**Kick-off: desktop pick-and-place arm for technical colleges**

A regional training authority equips its colleges by public tender. Its automation courses need a small three-axis robot arm with a suction cup, to teach picking, carrying and placing. We plan for 300 a year.

**Work**
- Carry 0.5 kg of smooth-faced parts anywhere in the working area, keeping them level. Their heading may turn with the arm.
- At bench height, reach from 280 to 400 mm from the turning axis. Lift 150 mm over that whole band. Turn through 240°.
- Run each axis at 90°/s and return to a taught point within ±1.5 mm.
- Work six hours a day in dry classrooms at 10 to 35 °C.

**Place**
- Base within 200 x 200 mm. Apart from the working arm and the cabinet's cable and tube, nothing may sweep beyond 150 mm from the turning axis.
- No more than 5 kg, so that one person can carry it.
- Some benches have M4 threads on a 148 mm square. Elsewhere it stands loose on a table, and the colleges want the same 0.5 kg there.

**The colleges' control cabinet**
- It has three two-phase stepper outputs (24 V, 1.7 A a phase), a 24 V sensor supply and three home inputs, all on one 25-pin D-sub cable.
- It supplies 0.5 bar of vacuum through 4 x 2.5 mm tube.
- Its stop button cuts the motors and the 24 V supply; the vacuum stays on.

**Safety and upkeep**
- After a stop the arm may sink slowly, but must not drop.
- A wrong program must not drive the arm into itself.
- A college technician must be able to change any motor with hand tools.
- The tender asks that motors and other wearing parts can be bought from more than one maker.

Processes and suppliers are open.

## Design

**What 0.5 kg at arm's length asks**

The worst static case is the arm stretched out level with its load. I allow 0.45 kg for forearm, levelling parts and wrist, and 0.4 kg for the upper arm. These masses are estimates.

Links of 195 and 228 mm, kept to at most 150° between them, put the wrist 409 mm from the shoulder. The cup stands 59 mm further out, so full reach is 468 mm. The tilting moment there is about 4 N m.

**Keeping motors off the arm**

| Choice | Taken | Alternative, and why it loses |
|---|---|---|
| Elbow drive | On the shoulder axis, through a crank and rod | A 0.57 kg drive at the elbow adds 1.1 N m, and the shoulder then carries nearly the whole 4 N m: about 4.8 against 3.2 available |
| Level wrist | Two parallelograms | A fourth motor has no output in the cabinet and adds weight at the wrist |
| Turret drive | Rides on the turret, shaft fixed in the base | In the base, its leads would have to cross the turning joint to share one connector |

With both shoulder drives on the turret, the rod holds the forearm's angle while the upper arm swings. The shoulder then only lifts the load through the upper arm's own length.

The turret motor stands between the cheeks with its top at 114 mm. The crank's stop finger sweeps 31 mm round the shoulder, so a shoulder height of 147 mm leaves 2 mm between them.

**Torque, axis by axis**

All three drives are alike: a 42 mm stepper, 0.45 N m holding and 0.36 running, on a 10:1 planetary gearhead. At 90% efficiency that gives 4.0 and 3.2 N m. The gearhead is rated at 5 N m.

| Axis | Load | With a 0.3 s ramp to 90°/s |
|---|---|---|
| Turret | friction | 0.17 kg m² x 5.2 rad/s² = 0.9 N m |
| Upper arm | 0.95 kg x 9.81 x 0.195 + 0.4 = 2.2 N m | 2.4 N m |
| Forearm | 0.6 kg x 9.81 x 0.228 + 0.3 = 1.6 N m | 1.8 N m |

The turret's gearhead shaft should not carry the tilting moment. Two 30 x 42 x 7 bearings do, back to back with centres 9 mm apart: 4 N m / 0.009 m = 440 N each. A ground ring between their inner rings sets the preload.

**Links in layers**

The links are flat plates stacked outward from the middle plane, most of them 1 mm apart. The arm plates are 4 mm thick because their flanged bearings are 4 mm wide. Strength doesn't decide it.

All levers are 40 mm long. If a wrong program folds the links onto their stop at 27°, the crank stands 19.5° from the rod's line, and 4 N m puts 4 / (0.04 x sin 19.5°) = 300 N into the drive rod. Its weakest section, the 22 mm² left beside a bearing, then sees 14 MPa, and the 10 x 4 mm bar would buckle at about 950 N.

The pivots run on ball bearings rather than plain bushes, because six hours a day would wear play into bushes and the wrist adds up the play of every joint.

**Stops that forgive a wrong program**

The controller must keep 30 to 150° between the links. Rubber-sleeved posts back it up: one for the upper arm, one for the crank, and one under the elbow that acts at 27 and 152°. The turret has two bare posts at ±138°.

Three inductive sensors give home. They all sit on the turret, so only the air tube crosses the arm's joints.

**The hand**

A 24 mm bellows cup with a 22 mm opening holds 380 mm² x 0.05 MPa = 19 N against 4.9 N of load. Its stem yields 10 mm on a spring, which forgives a few millimetres of error in taught height. A hexagonal slide stops the part from spinning.

**Making 300 a year**

No piece needs a mould or a die at this volume.

| Pieces | Material | Process |
|---|---|---|
| Base, floor, cheeks, rear plate, lug, links, rods, wrist | 6061-T6, anodised | laser-cut, mating holes and faces milled |
| Bearing housing | 6061-T6, anodised | turned, drilled |
| Spindle, spindle ring, stop posts | C45, blackened | turned; spindle broached, ring ground |
| Hubs, pins, spacers, sleeves | stainless 303 | turned; hubs broached |
| Stem, guide, nipple | brass, nickelled | turned from hexagon bar; stem's slide milled, guide broached |
| Stem spring | stainless 304 | coiled |
| Covers and lids | 1 mm 5052, powder coated | laser-cut, bent |
| Junction board | FR4 | etched, soldered |

Laser cutting leaves bearing and pin holes too rough, so each link's holes are finished in one clamping. That also holds the pin spacing on which the parallelograms depend.

Bought parts are drives, bearings, sensors, connectors, relays, cup, feet, rubber sleeves, clips, grommets, air elbow and fasteners.

**One cable, one tube**

The cabinet's cable plugs into a board in the rear box, which spreads it to three motors and three sensors. Two clips hold cable and hose on posts, so the turret's swing doesn't pull on the plug. The tube makes loops at shoulder, elbow and wrist, and slides in its clips and slots to share their slack.

**Assembly and repair**

1. Press bearings and pins into single links on the bench.
2. Screw the turret drive to the floor, then dowel on the far cheek with its drive.
3. Build the arm sideways on that cheek, layer by layer, and close it with the near cheek.
4. Fit the rear plate, then tighten the hubs' set screws.
5. Add the turret bearings and base from below, then the two rear sensors, board, covers and tool.

A shoulder drive comes off outward with the arm in place. As the arm swings, its round boss uncovers three of the gearhead's screws, and a hole in the plate lets out the fourth. The turret drive comes out downward with the floor, once the base is off; the bearing housing then comes off to uncover its screws.

**Against the brief**

| Target | Verdict |
|---|---|
| 0.5 kg, bolted down | Met on torque: 2.4 of 3.2 N m |
| 0.5 kg, standing loose | Met at rest by estimate, to be tested. Feet on a 148 mm square would carry 0.5 kg only to about 380 mm, and at full reach it would tip at just under 0.4 kg, or 1.5 N m. They stand on a 180 mm square: 16 mm more under 4.2 kg, and 0.15 kg more base, add 0.8 N m. It tips at 2.3 N m / (9.81 x 0.31 m) = about 0.75 kg at 400 mm, where the working area ends, and at 2.3 / (9.81 x 0.378) = about 0.6 kg at full reach. With 0.5 kg at 400 mm, 0.8 N m is left for braking: what a descent at 90°/s takes has to be worked out, and the controller's ramp set by it |
| Load kept level | Met in geometry by the two parallelograms; tilt from play to be tested |
| 280 to 400 mm at bench height | Met: 240 to 455 mm |
| Lift 150 mm | Met: 227 mm on its feet, or 220 mm bolted down without them, at the 280 mm radius, the worst place |
| Turn 240° | Met: 270° |
| 90°/s | To be tested under load; the motors turn at 150 rpm |
| ±1.5 mm | To be tested; an assumed 15 arcmin of gearhead play is ±1.0 mm at full reach |
| Six hours a day, 10 to 35 °C | To be tested, the enclosed turret motor first |
| Base 200 x 200 mm | Met: 200 x 200 mm |
| Sweep 150 mm | Met: 120 mm, at the motors' ends |
| 5 kg | To be weighed: about 4.3 kg from the pieces' volumes, 4.5 kg with an assumed 0.15 kg of shoulder springs |
| M4 on a 148 mm square | Met: with the feet off, bolts pass four plain 5 mm holes on that square |
| Cabinet's cable and tube | Met in size: 12 motor, 3 home and 2 supply cores take 17 of the D-sub's 25 pins, and the air elbow's barbs fit 4 x 2.5 mm tube. The pin order must be asked of the colleges before the board is etched |
| No drop after a stop | **Partly missed**, see below |
| Wrong program | Stops cover every axis; impact to be tested |
| Motors changed with hand tools | Met; the turret's takes longest |
| More than one maker | Met for motors and bearings; **missed** for gearheads, whose pilots and screw circles vary: before the tender a second make must be found that fits, or floor, cheeks and arm plates altered to take one of the same length as well. Not shown for the suction cup: a second make of the same height must be found for the stem's 7.5 mm barb |

There are no brakes. When the 24 V supply fails, two relays on the board short the windings of both shoulder motors, which resist with an estimated 1.6 N m. The loaded upper arm asks for more than that beyond about 45° forward, so there it is slowed but still speeds up. The forearm's 1.6 N m has no margin. Before release, shoulder springs must take 1.1 N m off the upper arm and 0.5 off the crank, leaving each motor 1.1 to resist; their room is to be found and the sinking speed tested, as well as whether the empty forearm, which asks 0.5 N m at most, rises. There are no encoders either: lost steps show only at the next homing.

The model doesn't have the shoulder springs yet, nor any alteration for a second make of gearhead.

design.py (build123d, millimetres) builds the pieces and their assembly, and ends with product, the parts list, where each made piece names the folder of its shop programs. Its other words: bodies: what moves as one, the first standing still; joins: how the copies of a body hold; joints: a tree, each at 0 in the pose drawn; after: joints that move first; stops: copies that meet at the end of a range; loops: pins that close a linkage; couples: gears, screws, belts and cables; springs: their two ends; cables: drawn only; order: each copy with the way it comes from, and how far; show: about six seconds of the product at work; yearly: how many are made in a year; spec: the ratings, loads, sizes and flows of such a product; drives: what moves each axis; tools: tool points with their payload; unit: two parts of one bought reducer or screw; tolerances: datums, sizes and fits that matter, by piece. Part 1 of 3:

FILE: design.py
"""Three-axis desktop palletizing arm with a suction cup. The control cabinet is a unit of its own and is left out."""
import math
from functools import cache

from build123d import *


def polar(radius, angle, centre=(0, 0)):
    return (centre[0] + radius * math.cos(math.radians(angle)), centre[1] + radius * math.sin(math.radians(angle)))


def circle_of(diameter, start=45):
    """Four holes on a pitch circle."""
    return [polar(diameter / 2, start + 90 * k) for k in range(4)]


def aside(offset, radius):
    """The angle to a point at that radius which stands so far beside a line through the centre."""
    return math.degrees(math.asin(offset / radius))


# ---- Skeleton. Angles count from +x (rearward) toward +z; the arm points along -x.
SHOULDER_Z = 147
UPPER_ARM = 195
FOREARM = 228
LEVER = 40                      # the short side of all three parallelograms
UPPER_ANGLE = 103
FORE_ANGLE = 215
FORE_SET = 4                    # the forearm's edges lie this much flatter than the line of its pins
LOWER_LEVEL_ANGLE = 42
UPPER_LEVEL_ANGLE = 105
J1_RANGE = 135
UPPER_RANGE = (90, 175)
FORE_RANGE = (170, 260)
OVERRUN = 3                     # from the end of a range to its stop post
SINK_RUN = 1.5                  # the same at the ends that the arm sinks to, where rubber gives before a rod meets a spacer
TAIL_LIFT = 7.5                 # crank and tail are turned up, which keeps their loop off dead centre with the arm stretched out
TAIL_ANGLE = FORE_ANGLE - 180 + TAIL_LIFT
SHOULDER = (0, SHOULDER_Z)
ELBOW = polar(UPPER_ARM, UPPER_ANGLE, SHOULDER)
WRIST = polar(FOREARM, FORE_ANGLE, ELBOW)
CRANK_PIN = polar(LEVER, TAIL_ANGLE, SHOULDER)
TAIL_PIN = polar(LEVER, TAIL_ANGLE, ELBOW)
LUG_PIN = polar(LEVER, LOWER_LEVEL_ANGLE, SHOULDER)
BELL_REAR_PIN = polar(LEVER, LOWER_LEVEL_ANGLE, ELBOW)
BELL_TOP_PIN = polar(LEVER, UPPER_LEVEL_ANGLE, ELBOW)
WRIST_TOP_PIN = polar(LEVER, UPPER_LEVEL_ANGLE, WRIST)

# ---- Layers, as distances from the arm's middle plane
PLATE = 4
THICK_PLATE = 8
SHIM = 1
CHEEK_IN = 28
CHEEK_OUT = CHEEK_IN + THICK_PLATE
UPPER_IN = 23
UPPER_OUT = UPPER_IN + PLATE
FORE_IN = 17
FORE_OUT = FORE_IN + PLATE
WRIST_IN = 10
WRIST_OUT = WRIST_IN + PLATE
BELL_OUT = THICK_PLATE / 2
LEVEL_ROD_IN = BELL_OUT + SHIM
DRIVE_ROD_IN = FORE_IN - SHIM - PLATE
CRANK_IN = DRIVE_ROD_IN - SHIM - PLATE

# ---- Holes and fits
PITCH = {3: 0.5, 4: 0.7, 6: 1}
CLEAR = {3: 3.4, 4: 4.5}
SINK = {3: 6.8, 4: 9.0}         # for ISO 10642 heads
LEAD_IN = 0.3
PRESS = 0.02                    # a hole is this much smaller than its dowel
RING_PRESS = 0.01               # on a bearing's outer ring: a light fit, so flanges and shoulders hold it along the axis
SLIP = 0.02                     # a spigot or journal is this much smaller than its bore
DOWEL = 4
DOWEL_LENGTH = 14
DOWEL_LEAD_IN = 0.5
WASHER = 0.5

# ---- Bearings: bore, outside, width, inner ring's outside, flange
PIVOT_BEARING = (5, 10, 4, 7, 11.6)         # MF105ZZ
HUB_BEARING = (12, 18, 4, 14, 19.5)         # F6701ZZ
TURRET_BEARING = (30, 42, 7, 33, None)      # 6806ZZ
BEARING_FLANGE = 0.8
FLANGE_ROOM = 0.6
FREE_FLANGE = 1.3               # one flange in the bell crank lies free, so that its bearings butt whatever the plate's thickness
WRIST_FLANGE = 0.9              # the wrist's flanges lie free, so that its pin's screw can't draw the balls against the stiff cheeks
SHOULDER_FILLET = 0.2           # the most at a bearing's shoulder: the corners of 6806 and F6701 rings clear 0.3 and 0.2 (ISO 582)

# ---- Drives: NEMA 17 stepper on a 42 mm planetary gearhead, 10:1
RATIO = 10
MOTOR_SQUARE = 42.3
MOTOR_LENGTH = 40
MOTOR_BELL = 9
MOTOR_SCREWS = circle_of(31 * math.sqrt(2))     # NEMA 17: a 31 square
MOTOR_SCREW_SINK = 3
MOTOR_SHAFT = 5
MOTOR_PILOT = 22                # NEMA 17
GEAR_D = 42
GEAR_LENGTH = 40
GEAR_FLANGE = 10
GEAR_ADAPTER = 6
GEAR_PILOT = 25
GEAR_PCD = 35
SHAFT = 8
SHAFT_LENGTH = 26
KEY, KEY_LENGTH, KEY_START = 2, 16, 9   # DIN 6885 A for a shaft of 8, from the gearhead's face
KEY_SEAT, KEYWAY = SHAFT / 2 - 1.2, SHAFT / 2 + 1       # the floors of shaft's and hub's grooves, from the axis
SET_SCREWS = ((KEY_SEAT + KEY, 0), ((SHAFT - SLIP) / 2, -90))   # radius and angle of their tips: on the key and square to it, they leave the key no play
DRIVE_LENGTH = GEAR_LENGTH + MOTOR_LENGTH
MOTOR_PLUG_X = 24.2
MOTOR_PLUG_Z = 3 - DRIVE_LENGTH
MOTOR_PLUG = (4.5, 13.8, 6.85)  # JST PHR-6
PLUG_GRIP = 0.05

# ---- Base
FOOT_D, FOOT_H, FOOT_RECESS, FOOT_THREAD = 20, 7, 4, 6
BASE, BASE_T, BASE_CORNER = 200, 6, 8
BASE_TOP = FOOT_H + BASE_T
FEET = circle_of(180 * math.sqrt(2))        # as far out as the base allows, so that it doesn't tip when it stands loose
BENCH_HOLES, BENCH_HOLE = circle_of(148 * math.sqrt(2)), 5
BASE_GROOVE = (6, 1)            # width and depth: the lower bearing stands on its inner ring alone

# The turret's bearings stand back to back. The spindle clamps their inner rings and the ring between them to the base
BEARING_GAP = 2                 # the housing's shoulder, between the outer rings
PRELOAD = 0.05                  # the ring is shorter by the pair's end play and 0.02; it is picked from lengths in steps of 0.02
SPINDLE_RING = (BEARING_GAP - PRELOAD, TURRET_BEARING[0] + 0.1, TURRET_BEARING[3])
SPINDLE_NECK = 2 * TURRET_BEARING[2] + SPINDLE_RING[0]
SPINDLE_SHORT = 0.5             # it ends above the base, so that its screws always clamp the rings
SPINDLE_HEAD = 1.4
SPINDLE_TOP = SPINDLE_NECK + SPINDLE_HEAD
SPINDLE_PILOT, SPINDLE_END = 17, SPINDLE_SHORT - BASE_T
SPINDLE_HOLLOW = (24, 5)
SPINDLE_SCREWS = [polar(12.5, 30 + 60 * k) for k in range(6)]
SPINDLE_TAP = 7.5
SPINDLE_SET_Z = -2.5            # in the pilot, where the base shuts the set screws in
FLAG_RADIUS, FLAG_ANGLE = 48, 218
FLAG = polar(FLAG_RADIUS, FLAG_ANGLE)
FLAG_H = 10
FLAG_TOP = BASE_TOP + FLAG_H

# ---- Turret
FLOOR_D, FLOOR_T, FLOOR_TOP = 110, 5, 34
FLOOR_BOTTOM = FLOOR_TOP - FLOOR_T
FLOOR_RECESS = 2
HOUSING_D, HOUSING_FLANGE_D, HOUSING_FLANGE = 47, 60, 5
HOUSING_SHOULDER = 39
HOUSING_SEAT = TURRET_BEARING[2] - SHIM     # the lower seat's depth
HOUSING_H = FLOOR_BOTTOM - BASE_TOP - SHIM
HOUSING_TOP = HOUSING_H + FLOOR_RECESS - 0.1
HOUSING_SCREWS = circle_of(54)
CHEEK_FRONT, CHEEK_REAR, CHEEK_REAR_TOP = -26, 50, 160
CHEEK_CROWN = [(CHEEK_REAR - 5, CHEEK_REAR_TOP - 4, 5), (4, 166, 4), (-11, 166, 4), (CHEEK_FRONT + 4, 154, 4)]
CHEEK_MID = (CHEEK_IN + CHEEK_OUT) / 2
CHEEK_FOOT_SCREWS = (-14, 40)
CHEEK_DOWELS = (-2, 28)
CHEEK_REAR_SCREWS = (54, 88, 122)
COVER_SCREWS_Z = (54, 104)
LID_SCREWS = [(-12, 112), (30, 112)]
CHEEK_WINDOW_AT, CHEEK_WINDOW = (17, 78), (40, 56, 8)
GEAR_SCREW_SINK = (6, 4)
EDGE_TAP = 8.5
DOWEL_DEPTH = 11.5
CHEEK_EDGE_HOLES = (    # on the middle of the plate's thickness: place, way out, thread
    [((x, FLOOR_TOP), (0, -1), 4) for x in CHEEK_FOOT_SCREWS]
    + [((CHEEK_REAR, z), (1, 0), 3) for z in CHEEK_REAR_SCREWS]
    + [((CHEEK_FRONT, z), (-1, 0), 3) for z in COVER_SCREWS_Z])
CHEEK_GEAR_SCREWS = [(x, SHOULDER_Z + z) for x, z in circle_of(GEAR_PCD, 0)]
FLOOR_SCREWS = [(x, s * CHEEK_MID) for s in (-1, 1) for x in CHEEK_FOOT_SCREWS]
FLOOR_DOWELS = [(x, s * CHEEK_MID) for s in (-1, 1) for x in CHEEK_DOWELS]
STOP_D, STOP_LENGTH = 8, 12
STOP_LEAD = 9.5                 # half the flag post and half a stop post, in degrees
FLOOR_STOPS = [polar(FLAG_RADIUS, FLAG_ANGLE + s * (J1_RANGE + OVERRUN + STOP_LEAD)) for s in (-1, 1)]
FLOOR_SENSOR = polar(FLAG_RADIUS, FLAG_ANGLE - J1_RANGE + 1.5)
SENSOR_D, SENSOR_PITCH, SENSOR_LENGTH, SENSOR_GAP = 5, 0.5, 18, 0.5
SENSOR_ROOM = 8                 # cheek and lug keep this far from a sensor's axis, ahead of its face
BOSS = 8                        # radius round a rod's pin
HOME_ANGLE = FORE_RANGE[0] - 180 + TAIL_LIFT    # the crank stands here at home

# Home flags: the upper arm's heel and the crank's tip end square, and their lower corner crosses the sensor's face at the end of the range
FLAG_REACH = LEVER + BOSS
HEEL_DROP = 3                   # the heel's lower edge, under the shoulder's axis; the crank's is BOSS under it

# Rubber-sleeved posts at the shoulder: heel and crank meet theirs from above at home, a finger on each meets it from below when the arm sinks
BUFFER_D, BUFFER_LENGTH, BUFFER_GRIP, BUFFER_RADIUS = 12, 11, 0.5, 28
FINGER_W, FINGER_LENGTH, BLEND = 10, 26, 3
ARM_BUFFER_ANGLE = UPPER_RANGE[0] - 90 - OVERRUN - aside(HEEL_DROP + BUFFER_D / 2, BUFFER_RADIUS)
CRANK_BUFFER_ANGLE = HOME_ANGLE - OVERRUN - aside(BOSS + BUFFER_D / 2, BUFFER_RADIUS)
FINGER_LAG = SINK_RUN + aside((FINGER_W + BUFFER_D) / 2, BUFFER_RADIUS)
ARM_FINGER = ARM_BUFFER_ANGLE - (UPPER_RANGE[1] - 90) - FINGER_LAG
CRANK_FINGER = CRANK_BUFFER_ANGLE - (FORE_RANGE[1] - 180 + TAIL_LIFT) - FINGER_LAG
ARM_BUFFER, CRANK_BUFFER = (polar(BUFFER_RADIUS, angle, SHOULDER) for angle in (ARM_BUFFER_ANGLE, CRANK_BUFFER_ANGLE))
# A third under the elbow: the forearm's lower edge meets it with 27 degrees between the links, its tail with 152
ELBOW_BUFFER = polar(BUFFER_RADIUS, -87, (0, UPPER_ARM))

# Rear plate: y and z
REAR_TOP = 151
REAR_FACE = CHEEK_REAR + PLATE
REAR_SCREWS = [(s * CHEEK_MID, z) for s in (-1, 1) for z in CHEEK_REAR_SCREWS]
LUG_SCREWS_Z, LUG_DOWEL_Z, LUG_FOOT = (107, 125), 116, (34, 101, 131)
SENSOR_TIP = FLAG_REACH + SENSOR_GAP
REAR_SENSORS = [(UPPER_IN + PLATE / 2, 144.5), (-CRANK_IN - PLATE / 2, 137.5)]      # J2 and J3; each stays on down to its stop
LUG_TAP = 9.5
LOWER_POSTS, UPPER_POSTS = ([(y, z) for y in (-22, 22)] for z in (48, 96))
POSTS = LOWER_POSTS + UPPER_POSTS
REAR_WINDOW = (32, 54, 69)      # width, height, centre z

# ---- Hubs
HUB_D, HUB_SPIGOT, HUB_SPIGOT_H, HUB_PCD = 26, 12, 3.8, 20
ARM_HUB_H, CRANK_HUB_H = 10, UPPER_IN - SHIM - CRANK_IN - PLATE
HUB_SCREWS = circle_of(HUB_PCD)
HUB_SET_Z = 5.5
ARM_HUB_TURN, CRANK_HUB_TURN = 210, 180     # keys and set screws face forward
ARM_HUB_SCREWS = circle_of(HUB_PCD, 45 + ARM_HUB_TURN)

# ---- Upper arm plate: x rearward, y along the arm
UPPER_BACK, UPPER_FRONT = 54, -4.5
UPPER_BOSS = (GEAR_PCD - GEAR_SCREW_SINK[0]) / 2        # it leaves the gearhead's screws uncovered
UPPER_OUTLINE = [(0, 0, UPPER_BOSS), (17, -HEEL_DROP - BLEND, -BLEND), (FLAG_REACH - 1, 1 - HEEL_DROP, 1), (FLAG_REACH + 2, 7, -2),
                 (UPPER_BACK - 2, 11, 2), (UPPER_BACK - 2, 191, 2), (43, 196, -3),
                 (26, 200, 12), (17, 213, 11), (9, 196, 27), (UPPER_FRONT - 10, 164, -10), (UPPER_FRONT - 10, 20, -10)]
GEAR_ACCESS = polar(GEAR_PCD / 2, 45)       # the top gearhead screw comes out through here, with the arm 45 degrees forward
UPPER_WINDOWS, UPPER_WINDOW = [(25.5, 62.5), (25.5, 144.5)], (65, 23)
UPPER_SPACERS = [(1, 44), (1, 151)]
UPPER_SPARE_HOLES = [(42, y) for y in (17, 100, 183)]
UPPER_COVER_SCREWS = [(50, 52), (50, 140)]
UPPER_COVER = (35, 160)
UPPER_FLANGE = 10
TUBE_CLIPS, CLIP_BORE = (60, 145), 5    # under the cover
SPARE_HOLE = 3
SPACER_D, SPACER_TAP = 5, 7.5

# ---- Forearm plate: x rearward along its edges, y up
FORE_TOP, FORE_BOTTOM = 46, -10
FORE_WRIST = polar(FOREARM, 180 + FORE_SET)
FORE_TAIL = polar(LEVER, FORE_SET + TAIL_LIFT)
FORE_EYE, FORE_EYE_D = (3, 41), 5
FORE_OUTLINE = [(*FORE_WRIST, 15), (-197, FORE_BOTTOM - 10, -10), (0, 0, -FORE_BOTTOM), (*FORE_TAIL, BOSS), (0, 0, 36), (13, 36, -2),
                (*FORE_EYE, 8), (-14, FORE_TOP + 10, -10), (-205, FORE_TOP - 8, 8)]
FORE_WINDOWS, FORE_WINDOW = [(-160.5, 19), (-65.5, 19)], (79, 22)
FORE_SPACERS = [(-171, -5), (-36, -5), (-171, 41.5)]
TAIL_ACCESS = 9                 # through the far plate's idle tail, for the screw of the bell crank's rear pin
FORE_SPARE_HOLES = [(x, 33) for x in (-199, -111, -23)]
FORE_COVER_SCREWS = [(-148, 41.5), (-62, 41.5)]
FORE_COVER = (-176, -31)
FORE_FLANGE = 11
TUBE_SLOTS, TUBE_SLOT, TUBE_Y = (-158, -46), (16, 5), 13

# ---- Rods and pins
ROD_W = 10
PIN, PIN_HEAD, PIN_HEAD_H, PIN_TAP = 5, 7, 1, 7
PIN_SEAT, PIN_JOURNAL = PIN + 0.03, PIN - SLIP
PIN_SHORT = 0.7                 # a pin ends inside its thinnest stack, so that the screw always clamps the rings
PIN_POCKET = 7.5
ROD_STACK = 2 * PLATE + SHIM
SLEEVE_BORE, SLEEVE_D = 5.1, 7
ELBOW_SHIM, WRIST_SHIM = UPPER_IN - FORE_OUT, FORE_IN - WRIST_OUT
ELBOW_SLEEVE, WRIST_SLEEVE, WRIST_ROD_SLEEVE = FORE_IN - BELL_OUT, 2 * WRIST_IN, WRIST_IN + LEVEL_ROD_IN
BELL_PINS = [polar(LEVER, LOWER_LEVEL_ANGLE), polar(LEVER, UPPER_LEVEL_ANGLE)]

# ---- Wrist and suction tool, from the wrist pin
WRIST_FOOT, WRIST_FOOT_T, WRIST_FOOT_TOP = (-46, 10), 6, -6
WRIST_SCREWS = [(x, WRIST_FOOT_TOP - WRIST_FOOT_T / 2) for x in (-5, 5)]
WRIST_TAP = 7
TOOL_T, TOOL_REAR, TOOL_SCREWS = 3, -21, [(-39, 0), (-27, 0)]
STEM_X = -59
GUIDE_THREAD, GUIDE_PITCH, GUIDE_HOLE = 8, 1, 8.2
GUIDE_COLLAR, GUIDE_NECK = 2, 8
HEX = 10
STEM_HEX, STEM_PLAY, STROKE = 4.5, 0.05, 10     # the stem slides on a hexagon, so that the work keeps its heading
SPRING_D, SPRING_WIRE, SPRING_FITTED, SPRING_FREE, SPRING_COILS = 7.5, 0.5, 17, 24, 7
STEM_HEX_H, STEM_STEP_D = 6, 6
STEM_THREAD, STEM_PITCH, STEM_THREAD_L = 4, 0.5, 5
STEM_SHOULDER = SPRING_FITTED + GUIDE_COLLAR + GUIDE_NECK       # over the top of the hexagon
GUIDE_RELIEF, STEM_RELIEF = (6.6, 1.6), (3.3, 1.1)      # thread reliefs: diameter, width
CUP_BARB = (6, 7.5, 9)          # neck, ridge, length
STEM_BORES = (3, 26, 2)         # lower bore, its depth, upper bore
NIPPLE_H, NIPPLE_TAP = 9, 6
TUBE_BARB = (2.8, 3.4, 7)       # for 4 x 2.5 tube: neck, ridge, length
NIPPLE_BORE = 1.6
CUP_D, CUP_H = 24, 28
STEM_Z = WRIST_FOOT_TOP - GUIDE_COLLAR - SPRING_FITTED
CUP_Z = STEM_Z - STEM_HEX_H

# ---- Covers
SHEET, BEND_R = 1, 1
COVER_HALF, COVER_TOP = 65, 119
COVER_FRONT, COVER_KNEE, COVER_SLANT = CHEEK_FRONT - SHEET, 52, 35
COVER_CORNERS = [(COVER_FRONT, -CHEEK_IN), (COVER_FRONT, -COVER_KNEE), (COVER_FRONT + (COVER_HALF - COVER_KNEE) / math.tan(math.radians(COVER_SLANT)), -COVER_HALF)]
BOX_STEP, BOX_BOTTOM, BOX_TOP = 48, 20, 165
BOX_FRONT = REAR_FACE + 2
BOARD_POST, BOARD_T, COVER_POST, POST_STUD = 18, 1.6, 6, 6
BOARD_X = REAR_FACE + BOARD_POST
BOX_INSIDE = BOARD_X + BOARD_T + COVER_POST
BOX_BACK = BOX_INSIDE + SHEET
BOX_HALF = COVER_HALF - SHEET - BEND_R
BOX_SILL = 66
WING_X, WING_Z = BOX_FRONT - SHEET - 0.5, COVER_TOP + 1.5
SIDE_FLANGE_Y = 51
SIDE_SCREWS = [(56, 35), (56, 145)]     # y and z
CLINCH_NUTS = [(s * y, z) for s in (-1, 1) for y, z in SIDE_SCREWS]
CLINCH_HOLE = 4.2
LID_FLANGE = 13
GROMMET_HOLE = 8
LEAD_HOLES, LEAD_SLIT = [(-45, 112), (45, 112)], 4      # y and z; a lead with its plugs slides in from the edge, then a slit grommet goes round it
TUBE_HOLE = (68, -36)
AIR_PORT, AIR_PORT_HOLE = (-36, 126), 6.2   # y and z
ELBOW_BLOCK, AIR_STUB = 8, 6
DSUB_Z, DSUB_WINDOW, DSUB_EARS, DSUB_EAR_HOLE = 62, (42.5, 11.4), (-23.52, 23.52), 3.1      # cut-out for a D-sub 25 behind the panel (IEC 60807-3)
DSUB_JACKS = [(y, DSUB_Z) for y in DSUB_EARS]
JACK_THREAD, JACK_PITCH, JACK_POST, JACK_TAP = 2.85, 0.635, 4.8, 5.5    # 4-40 UNC
CLAMP_BORE, CLAMP_WIDTH, CLAMP_TAB, CLAMP_DROP = 16, 10, 1.2, 14        # for the cabinet's conduit

# ---- Junction board: places as y and z on the turret
BOARD, BOARD_Z, BOARD_HOLE = (96, 58), 72, 3.2
XH_PITCH, XH_DEPTH, XH_HEIGHT, XH_LENGTH, XH_PLUG_TOP = 2.5, 7, 6.1, 11.5, 9.8
# The sockets open to the board's edges, where a finger reaches them with one side cover off: side, z
MOTOR_SOCKETS = [(-1, 56), (1, 75), (-1, 75)]       # J1, J2, J3
SENSOR_SOCKETS = [(1, 56), (1, 92), (-1, 92)]
RELAY, STOP_RELAYS = (15, 7.4, 8.2), [(10, 84), (-10, 84)]      # for J2 and J3: y, z

MIN = (Align.CENTER, Align.CENTER, Align.MIN)
MAX = (Align.CENTER, Align.CENTER, Align.MAX)
FLIP = Rot(180, 0, 0)


# ---------------------------------------------------------------- sketches and cutters
def outline(arcs):
    """A face bounded by arcs (x, y, radius) and their common tangents, anticlockwise; a negative radius is hollow, 0 a corner."""
    runs = []
    for (ax, ay, ar), (bx, by, br) in zip(arcs, arcs[1:] + arcs[:1]):
        way = math.atan2(by - ay, bx - ax) - math.asin((br - ar) / math.hypot(bx - ax, by - ay))
        out = Vector(math.sin(way), -math.cos(way))
        runs.append((Vector(ax, ay) + out * ar, Vector(bx, by) + out * br))
    edges = []
    for (before, start), (end, after), arc in zip(runs[-1:] + runs, runs, arcs):
        if arc[2]:
            edges.append(Edge.make_tangent_arc(start, (start - before).normalized(), end))
        edges.append(Edge.make_line(end, after))
    return Face(Wire(edges))


def finger(boss, angle):
    """The arcs of a stop finger that stands out from a round boss."""
    across = FINGER_W / 2 + BLEND
    root = polar(math.ceil(math.sqrt((boss + BLEND) ** 2 - across ** 2)), angle)
    return [(0, 0, boss), (*polar(across, angle - 90, root), -BLEND), (*polar(FINGER_LENGTH, angle), FINGER_W / 2), (*polar(across, angle + 90, root), -BLEND)]


def turned(points):
    """The half section of a round piece, from (radius, z) points."""
    return Plane.XZ * Face(Wire.make_polygon(points))


def cutter(points):
    with BuildPart() as tool:
        revolve(turned(points), Axis.Z)
    return tool.part


def drill_point(d):
    return d / 2 / math.tan(math.radians(59))


def tap_drill_depth(d, depth, pitch=None):
    return depth + 3 * (pitch or PITCH[d])


@cache
def tapped(d, depth, pitch=None):
    """A blind tapped hole below z = 0, with its core hole and the drill's point."""
    core, deep = d - (pitch or PITCH[d]), tap_drill_depth(d, depth, pitch)
    return cutter([(0, 0), (d / 2, 0), (d / 2, -depth), (core / 2, -depth), (core / 2, -deep), (0, -deep - drill_point(core))])


@cache
def drilled(d, depth):
    return cutter([(0, 0), (d / 2, 0), (d / 2, -depth), (0, -depth - drill_point(d))])


@cache
def dowel_hole():
    """Blind, reamed to slip on a dowel, with a lead-in."""
    r = (DOWEL + SLIP) / 2
    return cutter([(0, 0), (r + DOWEL_LEAD_IN, 0), (r, -DOWEL_LEAD_IN), (r, -DOWEL_DEPTH), (0, -DOWEL_DEPTH - drill_point(2 * r))])


@cache
def shaft_lock(outside, z):
    """What a hub loses for the gearhead's key, on +x, and for both set screws."""
    with BuildPart() as tool:
        Box(KEYWAY, KEY, 2 * SHAFT_LENGTH, align=(Align.MIN, Align.CENTER, Align.CENTER))
        with Locations(*[facing((0, 0, z), (*polar(1, angle), 0)) for _, angle in SET_SCREWS]):
            Cylinder(4 / 2, outside / 2 + 1, align=MIN)
    return tool.part


@cache
def reamed(d, depth):
    """A through bore below z = 0 with a lead-in."""
    return cutter([(0, 0), (d / 2 + LEAD_IN, 0), (d / 2, -LEAD_IN), (d / 2, -depth), (0, -depth)])


def flange_room(bearing, recess):
    """A deeper recess is wider, to let the chamfer mill in."""
    return bearing[4] + FLANGE_ROOM + 2 * (recess - BEARING_FLANGE)


@cache
def bearing_seat(bearing, depth, recess=BEARING_FLANGE):
    """The seat of a flanged bearing that lies flush with z = 0."""
    r, room = (bearing[1] - RING_PRESS) / 2, flange_room(bearing, recess) / 2
    return cutter([(0, 0), (room, 0), (room, -recess), (r + LEAD_IN, -recess), (r, -recess - LEAD_IN), (r, -depth), (0, -depth)])


def facing(point, way, x_dir=None):
    return Plane(point, x_dir=x_dir, z_dir=way).location


def at_height(points, z):
    return [(x, y, z) for x, y in points]


def bent(corners, plane):
    """The section of a bent sheet whose outside runs through the corners and turns left at each."""
    ways = [(Vector(b) - Vector(a)).normalized() for a, b in zip(corners, corners[1:])]
    lefts = [Vector(-w.Y, w.X) for w in ways]
    mitres = [lefts[0], *((a + b) / (1 + a.dot(b)) for a, b in zip(lefts, lefts[1:])), lefts[-1]]
    outside = [Vector(c) + m * (BEND_R + SHEET) * (0 < k < len(ways)) for k, (c, m) in enumerate(zip(corners, mitres))]
    arcs = [(p.X, p.Y, (BEND_R + SHEET) * (0 < k < len(ways))) for k, p in enumerate(outside)]
    ends = [Vector(corners[k]) + mitres[k] * SHEET for k in (-1, 0)]
    return plane * outline(arcs + [(ends[0].X, ends[0].Y, 0)] + [(x, y, -BEND_R) for x, y, _ in arcs[-2:0:-1]] + [(ends[1].X, ends[1].Y, 0)])


def mirrored(piece, plane):
    with BuildPart() as other:
        add(mirror(piece, plane, mode=Mode.PRIVATE))
    return other.part


# ---------------------------------------------------------------- base
def make_base_plate():
    """Nothing stands out below it: with the feet off it lies flat on the bench."""
    land, (width, depth) = TURRET_BEARING[3] / 2, BASE_GROOVE
    with BuildPart() as plate:
        with BuildSketch():
            RectangleRounded(BASE, BASE, BASE_CORNER)
        extrude(amount=BASE_T)
        with BuildSketch(Plane.XY.offset(BASE_T)):
            Circle(land + width)
            Circle(land, mode=Mode.SUBTRACT)
        extrude(amount=-depth, mode=Mode.SUBTRACT)
        with Locations((0, 0, BASE_T)):
            add(reamed(SPINDLE_PILOT, BASE_T), mode=Mode.SUBTRACT)
        with Locations(*[Pos(x, y) * FLIP for x, y in SPINDLE_SCREWS]):
            CounterSinkHole(CLEAR[3] / 2, SINK[3] / 2, counter_sink_angle=90)
        with Locations(FLAG):
            Hole(4 / 2)
        with Locations(*FEET):
            Hole(FOOT_THREAD / 2)       # M6 for the feet
        with Locations(*BENCH_HOLES):
            Hole(BENCH_HOLE / 2)        # with the feet off, M4 bench bolts drop through from above
    return plate.part


def make_spindle():
    """Keyed to J1's shaft. It slips through both turret bearings, and its screws draw its head down on their inner rings"""
    r, head, pilot, c = (TURRET_BEARING[0] - SLIP) / 2, TURRET_BEARING[3] / 2, (SPINDLE_PILOT - SLIP) / 2, LEAD_IN
    bore, hollow, floor = SHAFT / 2, SPINDLE_HOLLOW[0] / 2, SPINDLE_TOP - SPINDLE_HOLLOW[1]
    with BuildPart() as spindle:
        revolve(turned([(bore, SPINDLE_END), (pilot - c, SPINDLE_END), (pilot, SPINDLE_END + c), (pilot, SPINDLE_SHORT), (r - c, SPINDLE_SHORT), (r, SPINDLE_SHORT + c),
                        (r, SPINDLE_NECK), (head, SPINDLE_NECK), (head, SPINDLE_TOP), (hollow, SPINDLE_TOP), (hollow, floor), (bore + c, floor), (bore, floor - c)]), Axis.Z)
        with Locations(*[Pos(x, y, SPINDLE_SHORT) * FLIP for x, y in SPINDLE_SCREWS]):
            add(tapped(3, SPINDLE_TAP), mode=Mode.SUBTRACT)
        add(shaft_lock(SPINDLE_PILOT, SPINDLE_SET_Z), mode=Mode.SUBTRACT)
    return spindle.part


def make_sleeve(length, bore=SLEEVE_BORE, outside=SLEEVE_D):
    with BuildPart() as sleeve:
        with BuildSketch():
            Circle(outside / 2)
            Circle(bore / 2, mode=Mode.SUBTRACT)
        extrude(amount=length)
    return sleeve.part


def make_spindle_ring():
    """Between the inner rings: it takes the screws' pull past the balls, and its length sets the preload"""
    return make_sleeve(*SPINDLE_RING)


# ---------------------------------------------------------------- turret
def make_bearing_housing():
    seat, width, c = (TURRET_BEARING[1] - RING_PRESS) / 2, HOUSING_SEAT, LEAD_IN
    top, under, spigot = HOUSING_TOP, HOUSING_H - HOUSING_FLANGE, (HOUSING_D - SLIP) / 2
    with BuildPart() as housing:
        revolve(turned([(seat + c, 0), (HOUSING_D / 2 - c, 0), (HOUSING_D / 2, c), (HOUSING_D / 2, under), (HOUSING_FLANGE_D / 2, under), (HOUSING_FLANGE_D / 2, HOUSING_H),
                        (spigot, HOUSING_H), (spigot, top - c), (spigot - c, top), (seat + c, top), (seat, top - c), (seat, width + BEARING_GAP),
                        (HOUSING_SHOULDER / 2, width + BEARING_GAP), (HOUSING_SHOULDER / 2, width), (seat, width), (seat, c)]), Axis.Z)
        with Locations(*HOUSING_SCREWS):
            Hole(CLEAR[3] / 2)
    return housing.part


def make_turret_floor():
    with BuildPart() as floor:
        with BuildSketch():
            Circle(FLOOR_D / 2)
            with Locations((REAR_FACE / 2, 0)):     # under the cheeks' rear ends
                RectangleRounded(REAR_FACE, 2 * CHEEK_OUT + 4, 2)
            with Locations((REAR_FACE, 0)):
                Rectangle(10, FLOOR_D, align=(Align.MIN, Align.CENTER), mode=Mode.SUBTRACT)
        extrude(amount=FLOOR_T)
        Cylinder(HOUSING_D / 2, FLOOR_RECESS, align=MIN, mode=Mode.SUBTRACT)
        Hole(GEAR_PILOT / 2)
        with Locations(*[Pos(x, y, FLOOR_RECESS) * FLIP for x, y in circle_of(GEAR_PCD)]):
            CounterSinkHole(CLEAR[3] / 2, SINK[3] / 2, counter_sink_angle=90)
        with Locations(*[Pos(x, y) * FLIP for x, y in FLOOR_SCREWS]):
            CounterSinkHole(CLEAR[4] / 2, SINK[4] / 2, counter_sink_angle=90)
        with Locations(*HOUSING_SCREWS):
            Hole(3 / 2)
        with Locations(*at_height(FLOOR_STOPS, FLOOR_T)):
            CounterSinkHole(CLEAR[4] / 2, SINK[4] / 2, counter_sink_angle=90)
        with Locations(*[Pos(x, y) * FLIP for x, y in FLOOR_DOWELS]):
            add(reamed(DOWEL - PRESS, FLOOR_T), mode=Mode.SUBTRACT)
        with Locations(FLOOR_SENSOR):
            Hole(SENSOR_D / 2)
    return floor.part


def turret_cheek(far):
    """x and y are the turret's x and z; the outer face is on top. The far one carries J2's stop, and is cut away beside J2's sensor."""
    with BuildPart() as cheek:
        with BuildSketch():
            add(outline([(CHEEK_FRONT, FLOOR_TOP, 0), (CHEEK_REAR, FLOOR_TOP, 0), *CHEEK_CROWN]))
            with Locations(CHEEK_WINDOW_AT):
                RectangleRounded(*CHEEK_WINDOW, mode=Mode.SUBTRACT)
            if far:
                with Locations((CHEEK_REAR, REAR_SENSORS[0][1])):
                    RectangleRounded(2 * SENSOR_ROOM, 2 * SENSOR_ROOM, BLEND, mode=Mode.SUBTRACT)
        extrude(amount=THICK_PLATE)
        if far:
            with Locations(ARM_BUFFER):
                Hole(CLEAR[4] / 2)
        with Locations(SHOULDER):
            Hole(GEAR_PILOT / 2)
        with Locations(*[Pos(x, y) * FLIP for x, y in CHEEK_GEAR_SCREWS]):
            CounterBoreHole(CLEAR[3] / 2, GEAR_SCREW_SINK[0] / 2, GEAR_SCREW_SINK[1])
        with Locations(*LID_SCREWS):
            Hole(3 / 2)
        for place, way, thread in CHEEK_EDGE_HOLES:
            with Locations(facing((*place, THICK_PLATE / 2), (*way, 0))):
                add(tapped(thread, EDGE_TAP), mode=Mode.SUBTRACT)
        with Locations(*[facing((x, FLOOR_TOP, THICK_PLATE / 2), (0, -1, 0)) for x in CHEEK_DOWELS]):
            add(dowel_hole(), mode=Mode.SUBTRACT)
    return cheek.part


def make_near_cheek():
    return turret_cheek(far=False)


def make_far_cheek():
    return mirrored(turret_cheek(far=True), Plane.XY)


def make_rear_plate():
    """x and y are the turret's y and z. It ties the cheeks and carries the lug, two sensors and the board"""
    with BuildPart() as plate:
        with BuildSketch():
            with Locations((0, (FLOOR_TOP + REAR_TOP) / 2)):
                RectangleRounded(2 * CHEEK_OUT, REAR_TOP - FLOOR_TOP, 2)
            with Locations((0, REAR_WINDOW[2])):
                RectangleRounded(*REAR_WINDOW[:2], 5, mode=Mode.SUBTRACT)
        extrude(amount=PLATE)
        with Locations(*REAR_SCREWS):
            Hole(CLEAR[3] / 2)
        with Locations(*[(0, z) for z in LUG_SCREWS_Z]):
            Hole(CLEAR[4] / 2)
        with Locations(*POSTS):
            Hole(3 / 2)
        with Locations(*REAR_SENSORS):
            Hole(SENSOR_D / 2)
        with Locations((0, LUG_DOWEL_Z, PLATE)):
            add(reamed(DOWEL - PRESS, PLATE), mode=Mode.SUBTRACT)
    return plate.part


def make_levelling_lug():
    """The fixed corner of the lower levelling loop; it carries J3's stop, and its neck keeps clear of J3's sensor. x and y are the turret's x and z"""
    front, low, high = LUG_FOOT
    with BuildPart() as lug:
        extrude(outline([(front + BLEND, low + BLEND, BLEND), (CHEEK_REAR, low, 0), (CHEEK_REAR, high, 0), (CHEEK_REAR - SENSOR_ROOM + BLEND, high + BLEND, -BLEND),
                         (*LUG_PIN, BOSS), (*CRANK_BUFFER, BOSS), (front - 10, low + 11, -10)]), THICK_PLATE)
        with Locations(CRANK_BUFFER):
            Hole(CLEAR[4] / 2)
        with Locations((*LUG_PIN, THICK_PLATE)):
            CounterBoreHole(PIN / 2, PIN_POCKET / 2, THICK_PLATE - PLATE)
        with Locations(*[facing((CHEEK_REAR, z, BELL_OUT), (1, 0, 0)) for z in LUG_SCREWS_Z]):
            add(tapped(4, LUG_TAP), mode=Mode.SUBTRACT)
        with Locations(facing((CHEEK_REAR, LUG_DOWEL_Z, BELL_OUT), (1, 0, 0))):
            add(dowel_hole(), mode=Mode.SUBTRACT)
    return lug.part


def make_stop_post():
    """Screwed down on its foot, so that a knock doesn't bend it"""
    with BuildPart() as post:
        Cylinder(STOP_D / 2, STOP_LENGTH, align=MIN)
        chamfer(post.edges().group_by(Axis.Z)[-1], LEAD_IN)
        Hole(4 / 2)
    return post.part


# ---------------------------------------------------------------- shoulder
def hub(height, journal):
    """The body stands on z = 0 with its spigot below; the crank's hub also carries the near arm plate's bearing."""
    r, bore, spigot, c = HUB_D / 2, SHAFT / 2, (HUB_SPIGOT - SLIP) / 2, LEAD_IN
    section = [(bore + c, -HUB_SPIGOT_H), (spigot - c, -HUB_SPIGOT_H), (spigot, c - HUB_SPIGOT_H), (spigot, 0), (r - c, 0), (r, c), (r, height - c), (r - c, height)]
    top = height
    if journal:
        seat, shoulder, top = (HUB_BEARING[0] - SLIP) / 2, HUB_BEARING[3] / 2, height + SHIM + HUB_BEARING[2]
        section += [(shoulder, height), (shoulder, height + SHIM), (seat, height + SHIM), (seat, top - c), (seat - c, top)]
    with BuildPart() as body:
        revolve(turned(section + [(bore + c, top), (bore, top - c), (bore, c - HUB_SPIGOT_H)]), Axis.Z)
        with Locations(*HUB_SCREWS):
            Hole(3 / 2)
        add(shaft_lock(HUB_D, HUB_SET_Z), mode=Mode.SUBTRACT)
    return body.part


def make_arm_hub():
    return hub(ARM_HUB_H, journal=False)


def make_crank_hub():
    return hub(CRANK_HUB_H, journal=True)


def make_crank():
    boss = HUB_D / 2 + 2
    with BuildPart() as crank:
        extrude(outline([(0, 0, boss), (boss, -BOSS - BLEND, -BLEND), (FLAG_REACH - 1, 1 - BOSS, 1), (LEVER, 0, BOSS), *finger(boss, CRANK_FINGER)]), PLATE)
        with Locations((0, 0, PLATE)):
            add(reamed(HUB_SPIGOT, PLATE), mode=Mode.SUBTRACT)
        with Locations(Pos(LEVER, 0) * FLIP):
            add(reamed(PIN, PLATE), mode=Mode.SUBTRACT)
        with Locations(*[Pos(x, y) * FLIP for x, y in HUB_SCREWS]):
            CounterSinkHole(CLEAR[3] / 2, SINK[3] / 2, counter_sink_angle=90)
    return crank.part


# ---------------------------------------------------------------- arm
def upper_arm_plate(driven):
    """The outer face is on top. The driven plate is screwed to the arm hub and has the stops, the other runs on a bearing."""
    with BuildPart() as plate:
        with BuildSketch():
            add(outline(UPPER_OUTLINE + finger(UPPER_BOSS, ARM_FINGER) * driven))
            with Locations(*UPPER_WINDOWS):
                SlotOverall(*UPPER_WINDOW, rotation=90, mode=Mode.SUBTRACT)
        extrude(amount=PLATE)
        with Locations((0, UPPER_ARM, PLATE)):
            add(reamed(PIN, PLATE), mode=Mode.SUBTRACT)
        if driven:
            with Locations(FLIP):
                add(reamed(HUB_SPIGOT, PLATE), mode=Mode.SUBTRACT)
            with Locations((*ELBOW_BUFFER, PLATE)):
                CounterSinkHole(CLEAR[4] / 2, SINK[4] / 2, counter_sink_angle=90)
        else:
            with Locations(FLIP):       # the flange lies inside: the bearing is shut in between plate and crank hub
                add(bearing_seat(HUB_BEARING, PLATE), mode=Mode.SUBTRACT)
        with Locations(GEAR_ACCESS):
            Hole(GEAR_SCREW_SINK[0] / 2)
        with Locations(*at_height(UPPER_SPACERS + ARM_HUB_SCREWS * driven, PLATE)):
            CounterSinkHole(CLEAR[3] / 2, SINK[3] / 2, counter_sink_angle=90)
        with Locations(*UPPER_SPARE_HOLES):
            Hole(SPARE_HOLE / 2)
        with Locations(*UPPER_COVER_SCREWS):
            Hole(3 / 2)
    return plate.part


def make_near_upper_plate():
    return upper_arm_plate(driven=False)


def make_far_upper_plate():
    return mirrored(upper_arm_plate(driven=True), Plane.XY)


def forearm_plate(driven):
    """The outer face is on top. The drive rod is pinned to the driven plate's tail."""
    with BuildPart() as plate:
        with BuildSketch():
            add(outline(FORE_OUTLINE))
            with Locations(*FORE_WINDOWS):
                SlotOverall(*FORE_WINDOW, mode=Mode.SUBTRACT)
        extrude(amount=PLATE)
        with Locations((0, 0, PLATE)):
            add(bearing_seat(PIVOT_BEARING, PLATE), mode=Mode.SUBTRACT)
        with Locations(*at_height([FORE_WRIST] + [FORE_TAIL] * driven, PLATE)):
            add(reamed(PIN, PLATE), mode=Mode.SUBTRACT)
        if not driven:
            with Locations(FORE_TAIL):
                Hole(TAIL_ACCESS / 2)
        with Locations(*at_height(FORE_SPACERS, PLATE)):
            CounterSinkHole(CLEAR[3] / 2, SINK[3] / 2, counter_sink_angle=90)
        with Locations(*FORE_SPARE_HOLES):
            Hole(SPARE_HOLE / 2)
        with Locations(*FORE_COVER_SCREWS):
            Hole(3 / 2)
        with Locations(FORE_EYE):
            Hole(FORE_EYE_D / 2)
    return plate.part


def make_near_forearm_plate():
    return forearm_plate(driven=True)


def make_far_forearm_plate():
    return mirrored(forearm_plate(driven=False), Plane.XY)


def spacer(length):
    with BuildPart() as post:
        Cylinder(SPACER_D / 2, length, align=MIN)
        with Locations(Pos(0, 0, length), FLIP):
            add(tapped(3, SPACER_TAP), mode=Mode.SUBTRACT)
    return post.part


def make_upper_arm_spacer():
    return spacer(2 * UPPER_IN)


def make_forearm_spacer():
    return spacer(2 * FORE_IN)


def rod_ends(length, opposed):
    """Where a rod's two bearings stand, flange up; opposed, the second is turned over."""
    return [Location(), Pos(length, 0, PLATE) * FLIP if opposed else Pos(length, 0)]


def rod(length, opposed):
    """Each bearing's flange faces away from the lever that carries its pin, so that the rod is shut in between the two"""
    neck, blend = 13, ROD_W / 2 + 8
    with BuildPart() as bar:
        extrude(outline([(0, 0, BOSS), (neck, -blend, -8), (length - neck, -blend, -8), (length, 0, BOSS), (length - neck, blend, -8), (neck, blend, -8)]), PLATE)
        with Locations(*[end * Pos(0, 0, PLATE) for end in rod_ends(length, opposed)]):
            add(bearing_seat(PIVOT_BEARING, PLATE), mode=Mode.SUBTRACT)
    return bar.part


def make_drive_rod():
    """From the crank to the forearm's tail."""
    return rod(UPPER_ARM, opposed=True)


def make_upper_arm_rod():
    """Levels the bell crank."""
    return rod(UPPER_ARM, opposed=False)


def make_forearm_rod():
    return rod(FOREARM, opposed=True)


def make_bell_crank():
    with BuildPart() as crank:
        extrude(outline([(0, 0, BOSS + 1), *[(*p, BOSS) for p in BELL_PINS]]), THICK_PLATE)
        with Locations((0, 0, THICK_PLATE)):
            add(bearing_seat(PIVOT_BEARING, THICK_PLATE, FREE_FLANGE), mode=Mode.SUBTRACT)
        with Locations(FLIP):
            add(bearing_seat(PIVOT_BEARING, THICK_PLATE), mode=Mode.SUBTRACT)
        with Locations(*at_height(BELL_PINS, THICK_PLATE)):
            CounterBoreHole(PIN / 2, PIN_POCKET / 2, THICK_PLATE - PLATE)
    return crank.part


def pin_section(stack):
    """Head above z = 0, a seat that is pressed into the first plate, and the journal."""
    end, c = PIN_SHORT - stack, LEAD_IN
    return [(PIN_JOURNAL / 2 - c, end), (PIN_JOURNAL / 2, end + c), (PIN_JOURNAL / 2, c - PLATE), (PIN_SEAT / 2, 2 * c - PLATE), (PIN_SEAT / 2, 0),
            (PIN_HEAD / 2, 0), (PIN_HEAD / 2, PIN_HEAD_H)]


def pin(stack):
    with BuildPart() as body:
        revolve(turned([(0, PIN_SHORT - stack), *pin_section(stack), (0, PIN_HEAD_H)]), Axis.Z)
        if stack > ROD_STACK:
            with Locations(Pos(0, 0, PIN_SHORT - stack) * FLIP):
                add(tapped(3, PIN_TAP), mode=Mode.SUBTRACT)
        else:
            Hole(3 / 2)
    return body.part


def make_rod_pin():
    return pin(ROD_STACK)


def make_elbow_pin():
    return pin(2 * UPPER_OUT)


def make_wrist_pin():
    return pin(2 * FORE_OUT)


def make_wrist_rod_pin():
    return pin(2 * WRIST_OUT)


def make_rod_shim():
    return make_sleeve(SHIM)


def make_elbow_shim():
    return make_sleeve(ELBOW_SHIM)


def make_wrist_shim():
    return make_sleeve(WRIST_SHIM)


def make_elbow_sleeve():
    return make_sleeve(ELBOW_SLEEVE)


def make_wrist_sleeve():
    return make_sleeve(WRIST_SLEEVE)


def make_wrist_rod_sleeve():
    return make_sleeve(WRIST_ROD_SLEEVE)


# ---------------------------------------------------------------- wrist and suction tool
@cache
def make_near_wrist_cheek():
    """The flange's seat is held to the inner face, whatever the plate's thickness"""
    with BuildPart() as cheek:
        extrude(outline([(*WRIST_SCREWS[0], 5), (*WRIST_SCREWS[1], 5), (0, 0, BOSS + 2), (*BELL_PINS[1], BOSS + 0.5)]), PLATE)
        with Locations((0, 0, PLATE)):
            add(bearing_seat(PIVOT_BEARING, PLATE, WRIST_FLANGE), mode=Mode.SUBTRACT)
        with Locations((*BELL_PINS[1], PLATE)):
            add(reamed(PIN, PLATE), mode=Mode.SUBTRACT)
        with Locations(*at_height(WRIST_SCREWS, PLATE)):
            CounterSinkHole(CLEAR[3] / 2, SINK[3] / 2, counter_sink_angle=90)
    return cheek.part


def make_far_wrist_cheek():
    return mirrored(make_near_wrist_cheek(), Plane.XY)


def make_wrist_foot():
    with BuildPart() as foot:
        with Locations((sum(WRIST_FOOT) / 2, 0)):
            Box(WRIST_FOOT[1] - WRIST_FOOT[0], 2 * WRIST_IN, WRIST_FOOT_T, align=MIN)
        with Locations(*TOOL_SCREWS):
            Hole(3 / 2)
        with Locations(*[facing((x, s * WRIST_IN, WRIST_FOOT_T / 2), (0, s, 0)) for x, _ in WRIST_SCREWS for s in (-1, 1)]):
            add(tapped(3, WRIST_TAP), mode=Mode.SUBTRACT)
    return foot.part


def make_tool_plate():
    with BuildPart() as plate:
        extrude(outline([(STEM_X, 0, WRIST_IN), (TOOL_REAR - 2, 2 - WRIST_IN, 2), (TOOL_REAR - 2, WRIST_IN - 2, 2)]), TOOL_T)
        with Locations((STEM_X, 0)):
            Hole(GUIDE_HOLE / 2)
        with Locations(*TOOL_SCREWS):
            Hole(CLEAR[3] / 2)
    return plate.part


def make_stem_guide():
    """M8 x 1 bush; its collar lies under the tool plate and seats the spring."""
    r, (root, width) = GUIDE_THREAD / 2, GUIDE_RELIEF
    with BuildPart() as guide:
        with BuildSketch():
            RegularPolygon(HEX / 2, 6, major_radius=False)
        extrude(amount=-GUIDE_COLLAR)
        revolve(turned([(0, 0), (root / 2, 0), (root / 2, width), (r, width), (r, GUIDE_NECK - 0.6), (r - 0.6, GUIDE_NECK), (0, GUIDE_NECK)]), Axis.Z)
        with BuildSketch():
            RegularPolygon(STEM_HEX / 2, 6, major_radius=False)
        extrude(amount=GUIDE_NECK, both=True, mode=Mode.SUBTRACT)
    return guide.part


def barb(neck, ridge, length):
    """From the tip of a barb at z = length down to z = 0."""
    return [(neck / 2, length), (ridge / 2, length - 3), (ridge / 2, length - 3.5), (neck / 2, length - 3.5), (neck / 2, 0)]


def make_stem():
    """Hollow; z = 0 is the spring's seat. The step under the slide stops it at the end of the stroke."""
    m, (root, width) = STEM_THREAD / 2, STEM_RELIEF
    top, step, low = STEM_SHOULDER + STEM_THREAD_L, SPRING_FITTED - STROKE, -STEM_HEX_H - CUP_BARB[2]
    with BuildPart() as stem:
        with BuildSketch():
            RegularPolygon(HEX / 2, 6, major_radius=False)
        extrude(amount=-STEM_HEX_H)
        revolve(turned([(0, top), (m - LEAD_IN, top), (m, top - LEAD_IN), (m, STEM_SHOULDER + width), (root / 2, STEM_SHOULDER + width),
                        (root / 2, step), (STEM_STEP_D / 2, step), (STEM_STEP_D / 2, 0), (0, 0)]), Axis.Z)
        with BuildSketch(Plane.XY.offset(step)):
            RegularPolygon((STEM_HEX - STEM_PLAY) / 2, 6, major_radius=False)
        extrude(amount=STEM_SHOULDER - step)
        revolve(turned([(0, low), *[(x, -STEM_HEX_H - z) for x, z in barb(*CUP_BARB)], (0, -STEM_HEX_H)]), Axis.Z)
        with Locations(Pos(0, 0, low) * FLIP):
            add(drilled(*STEM_BORES[:2]), mode=Mode.SUBTRACT)
        Hole(STEM_BORES[2] / 2)
    return stem.part


def make_hose_nipple():
    """Screws onto the stem, keeps it in its guide and takes the tube."""
    with BuildPart() as nipple:
        with BuildSketch():
            RegularPolygon(HEX / 2, 6, major_radius=False)
        extrude(amount=NIPPLE_H)
        revolve(turned([(0, NIPPLE_H + TUBE_BARB[2]), *[(x, NIPPLE_H + z) for x, z in barb(*TUBE_BARB)], (0, NIPPLE_H)]), Axis.Z)
        with Locations(FLIP):
            add(tapped(STEM_THREAD, NIPPLE_TAP, STEM_PITCH), mode=Mode.SUBTRACT)
        Hole(NIPPLE_BORE / 2)
    return nipple.part


def make_stem_spring():
    return make_sleeve(SPRING_FITTED, SPRING_D - 2 * SPRING_WIRE, SPRING_D)


# ---------------------------------------------------------------- covers
def arm_cover(span, half, flange, screws, slots=()):
    """A channel along x; z = 0 is the edge of the arm plates, which it clears by its bend radius."""
    top, out = BEND_R + SHEET, half + SHEET
    with BuildPart() as cover:
        extrude(bent([(out, top - flange), (out, top), (-out, top), (-out, top - flange)], Plane.YZ.offset(span[0])), span[1] - span[0], dir=(1, 0, 0))
        chamfer(cover.edges().filter_by(Axis.Y).group_by(Axis.Z)[0], 3)
        with Locations(*[facing((x, 0, z), (0, 1, 0)) for x, z in screws]):
            Hole(CLEAR[3] / 2)
        if slots:
            with BuildSketch():
                with Locations(*[(x, TUBE_Y) for x in slots]):
                    SlotOverall(*TUBE_SLOT)
            extrude(amount=top, mode=Mode.SUBTRACT)
    return cover.part


def make_upper_arm_cover():
    return arm_cover(UPPER_COVER, UPPER_OUT, UPPER_FLANGE, [(y, x - UPPER_BACK) for x, y in UPPER_COVER_SCREWS])


def make_forearm_cover():
    return arm_cover(FORE_COVER, FORE_OUT, FORE_FLANGE, [(x, y - FORE_TOP) for x, y in FORE_COVER_SCREWS], TUBE_SLOTS)

@cache
def make_near_side_cover():
    back = BOX_BACK + SHEET
    with BuildPart() as cover:
        extrude(bent(COVER_CORNERS + [(back, -COVER_HALF), (back, -SIDE_FLANGE_Y)], Plane.XY.offset(BOX_BOTTOM)), BOX_TOP - BOX_BOTTOM, dir=(0, 0, 1))
        with BuildSketch(Plane.XZ):
            with Locations((BOX_STEP, FLOOR_TOP)):
                Rectangle(BASE, BASE, align=(Align.MAX, Align.MAX))
            with Locations((WING_X + 4, COVER_TOP)):
                Rectangle(BASE, BASE, align=(Align.MAX, Align.MIN))
        extrude(amount=COVER_HALF, mode=Mode.SUBTRACT)
        wing = [(WING_X, -CHEEK_OUT - 1), (WING_X, -COVER_HALF), (WING_X + 4, -COVER_HALF)]    # the front of the rear box, over a bend relief
        extrude(bent(wing, Plane.XY.offset(WING_Z)), BOX_TOP - WING_Z, dir=(0, 0, 1))
        with Locations(*[facing((COVER_FRONT, -CHEEK_MID, z), (-1, 0, 0)) for z in COVER_SCREWS_Z], *[facing((back, -y, z), (1, 0, 0)) for y, z in SIDE_SCREWS]):
            Hole(CLEAR[3] / 2, SHEET)
    return cover.part


def make_far_side_cover():
    return mirrored(make_near_side_cover(), Plane.XZ)


@cache
def make_near_lid():
    """Lies on the side cover's edge; its flange is screwed to the cheek."""
    top, rear = COVER_TOP + SHEET, WING_X + SHEET
    with BuildPart() as lid:
        extrude(bent([(-CHEEK_OUT, top - LID_FLANGE), (-CHEEK_OUT, top), (-COVER_HALF, top)], Plane.YZ.offset(CHEEK_FRONT + 0.5)), rear - CHEEK_FRONT - 0.5, dir=(1, 0, 0))
        with BuildSketch(Plane.XY.offset(COVER_TOP)):
            Polygon(COVER_CORNERS[1], (COVER_FRONT, -COVER_HALF), COVER_CORNERS[2], align=None)
        extrude(amount=SHEET, mode=Mode.SUBTRACT)
        with Locations(*[facing((x, -CHEEK_OUT, z), (0, 1, 0)) for x, z in LID_SCREWS]):
            Hole(CLEAR[3] / 2, SHEET)
    return lid.part


def make_far_lid():
    return mirrored(make_near_lid(), Plane.XZ)


def d_shape(width, height, corner):
    """The outline of a D-sub's shell, wide side up as it stands on the board: its flanks lean by 10 degrees."""
    x, y = width / 2 - corner, height / 2 - corner
    short = x - 2 * y * math.tan(math.radians(10))
    return outline([(-short, -y, corner), (short, -y, corner), (x, y, corner), (-x, y, corner)])


def make_rear_cover():
    """Top, back and sill of the rear box, with a lip in front that comes down to the rear plate."""
    section = [(BOX_SILL, BOX_BOTTOM), (BOX_BACK, BOX_BOTTOM), (BOX_BACK, BOX_TOP), (BOX_FRONT, BOX_TOP), (BOX_FRONT, REAR_TOP)]
    with BuildPart() as cover:
        extrude(bent(section, Plane.XZ), BOX_HALF, both=True)
        with BuildSketch(Plane.YZ.offset(BOX_INSIDE)):
            with Locations((0, DSUB_Z)):
                add(d_shape(*DSUB_WINDOW, 3.3))
            for places, d in ((POSTS, CLEAR[3]), (DSUB_JACKS, DSUB_EAR_HOLE), (CLINCH_NUTS, CLINCH_HOLE), (LEAD_HOLES, GROMMET_HOLE), ([AIR_PORT], AIR_PORT_HOLE)):
                with Locations(*places):
                    Circle(d / 2)
            for y, z in LEAD_HOLES:
                with Locations((math.copysign(BOX_HALF, y), z)):
                    Rectangle(2 * (BOX_HALF - abs(y)), LEAD_SLIT)
        extrude(amount=SHEET, mode=Mode.SUBTRACT)
        with Locations((*TUBE_HOLE, BOX_TOP)):
            Hole(GROMMET_HOLE / 2, SHEET)
    return cover.part


def on_board(y, z):
    """The board's parts face forward: its x is the turret's -y."""
    return (-y, z - BOARD_Z)


def make_junction_board():
    with BuildPart() as board:
        with BuildSketch():
            RectangleRounded(*BOARD, 2)
            with Locations(*[on_board(*p) for p in POSTS + DSUB_JACKS]):
                Circle(BOARD_HOLE / 2, mode=Mode.SUBTRACT)
        extrude(amount=BOARD_T)
    return board.part


# ---------------------------------------------------------------- bought units
def motor_frame(corner):
    with BuildSketch(mode=Mode.PRIVATE) as frame:
        Rectangle(MOTOR_SQUARE, MOTOR_SQUARE)
        chamfer(frame.vertices(), corner)
    return frame.sketch


def make_motor_stator():
    """In the drive's frame: the gearhead's face is z = 0, its shaft points up."""
    front, back = -GEAR_LENGTH, -DRIVE_LENGTH
    with BuildPart() as stator:
        extrude(Pos(0, 0, back) * motor_frame(5.5), MOTOR_LENGTH)
        extrude(Pos(0, 0, back) * motor_frame(3.5), MOTOR_BELL)
        extrude(Pos(0, 0, front) * motor_frame(3.5), -MOTOR_BELL)
        with Locations((0, 0, front)):
            Cylinder((MOTOR_PILOT - SLIP) / 2, 2, align=MIN)
        with Locations((0, 0, back + MOTOR_LENGTH / 2)):
            Cylinder(13, 24, mode=Mode.SUBTRACT)
        with Locations(Pos(0, 0, back) * FLIP):
            CounterBoreHole(MOTOR_SHAFT / 2 + 0.02, 4.5, 3)
        with Locations(*[Pos(x, y, back) * FLIP for x, y in MOTOR_SCREWS]):
            CounterBoreHole(3.2 / 2, 5.8 / 2, MOTOR_SCREW_SINK)
        with Locations((MOTOR_PLUG_X - 0.1, 0, back + 1)):      # JST S6B-PH socket
            Box(6.2, 16, 8, align=MIN)
        with Locations((MOTOR_PLUG_X, 0, MOTOR_PLUG_Z)):
            add(make_motor_plug(grip=0), mode=Mode.SUBTRACT)
    return stator.part


def make_motor_rotor():
    with BuildPart() as rotor:
        with Locations((0, 0, 3 - DRIVE_LENGTH)):
            Cylinder(MOTOR_SHAFT / 2, MOTOR_LENGTH + 8, align=MIN)
        with Locations((0, 0, MOTOR_LENGTH / 2 - DRIVE_LENGTH)):
            Cylinder(12.8, 23.8)
        with Locations((MOTOR_SHAFT / 2 + 0.5, 0, 3 - GEAR_LENGTH)):
            Box(2, MOTOR_SHAFT, 10, align=MIN, mode=Mode.SUBTRACT)
    return rotor.part


def make_gear_ring():
    with BuildPart() as ring:
        with Locations((0, 0, -GEAR_FLANGE)):
            Cylinder(GEAR_D / 2, GEAR_LENGTH - GEAR_FLANGE - GEAR_ADAPTER, align=MAX)
        extrude(Pos(0, 0, -GEAR_LENGTH) * motor_frame(3.5), GEAR_ADAPTER)
        with Locations((0, 0, -GEAR_FLANGE)):
            CounterBoreHole(MOTOR_PILOT / 2, 18, 16)
        with Locations(*at_height(MOTOR_SCREWS, -GEAR_LENGTH)):
            Cylinder(3 / 2, GEAR_ADAPTER - 1, align=MIN, mode=Mode.SUBTRACT)
    return ring.part


def make_gear_flange():
    with BuildPart() as flange:
        Cylinder(GEAR_D / 2, GEAR_FLANGE, align=MAX)
        Cylinder((GEAR_PILOT - SLIP) / 2, 2, align=MIN)
        chamfer(flange.edges().group_by(Axis.Z)[-1], LEAD_IN)
        Hole(SHAFT / 2 + 0.02)
        with Locations(*circle_of(GEAR_PCD)):
            Cylinder(3 / 2, 8, align=MAX, mode=Mode.SUBTRACT)
    return flange.part


def make_gear_output():
    """Shaft, carrier and three planets; the key faces +x."""
    with BuildPart() as output:
        with Locations((0, 0, -GEAR_FLANGE - 0.1)):
            Cylinder((SHAFT - SLIP) / 2, SHAFT_LENGTH + GEAR_FLANGE + 0.1, align=MIN)
            Cylinder(16, 6, align=MAX)
        chamfer(output.edges().group_by(Axis.Z)[-1], 0.5)
        with Locations((0, 0, -GEAR_FLANGE - 6)):
            with PolarLocations(10, 3):
                Cylinder(7.8, 9, align=MAX)
        add(make_gear_key(), mode=Mode.SUBTRACT)
    return output.part


@cache
def make_gear_key():
    with BuildPart() as key:
        with BuildSketch(Plane.YZ.offset(KEY_SEAT)):
            with Locations((0, KEY_START + KEY_LENGTH / 2)):
                SlotOverall(KEY_LENGTH, KEY - SLIP, rotation=90)
        extrude(amount=KEY)
    return key.part
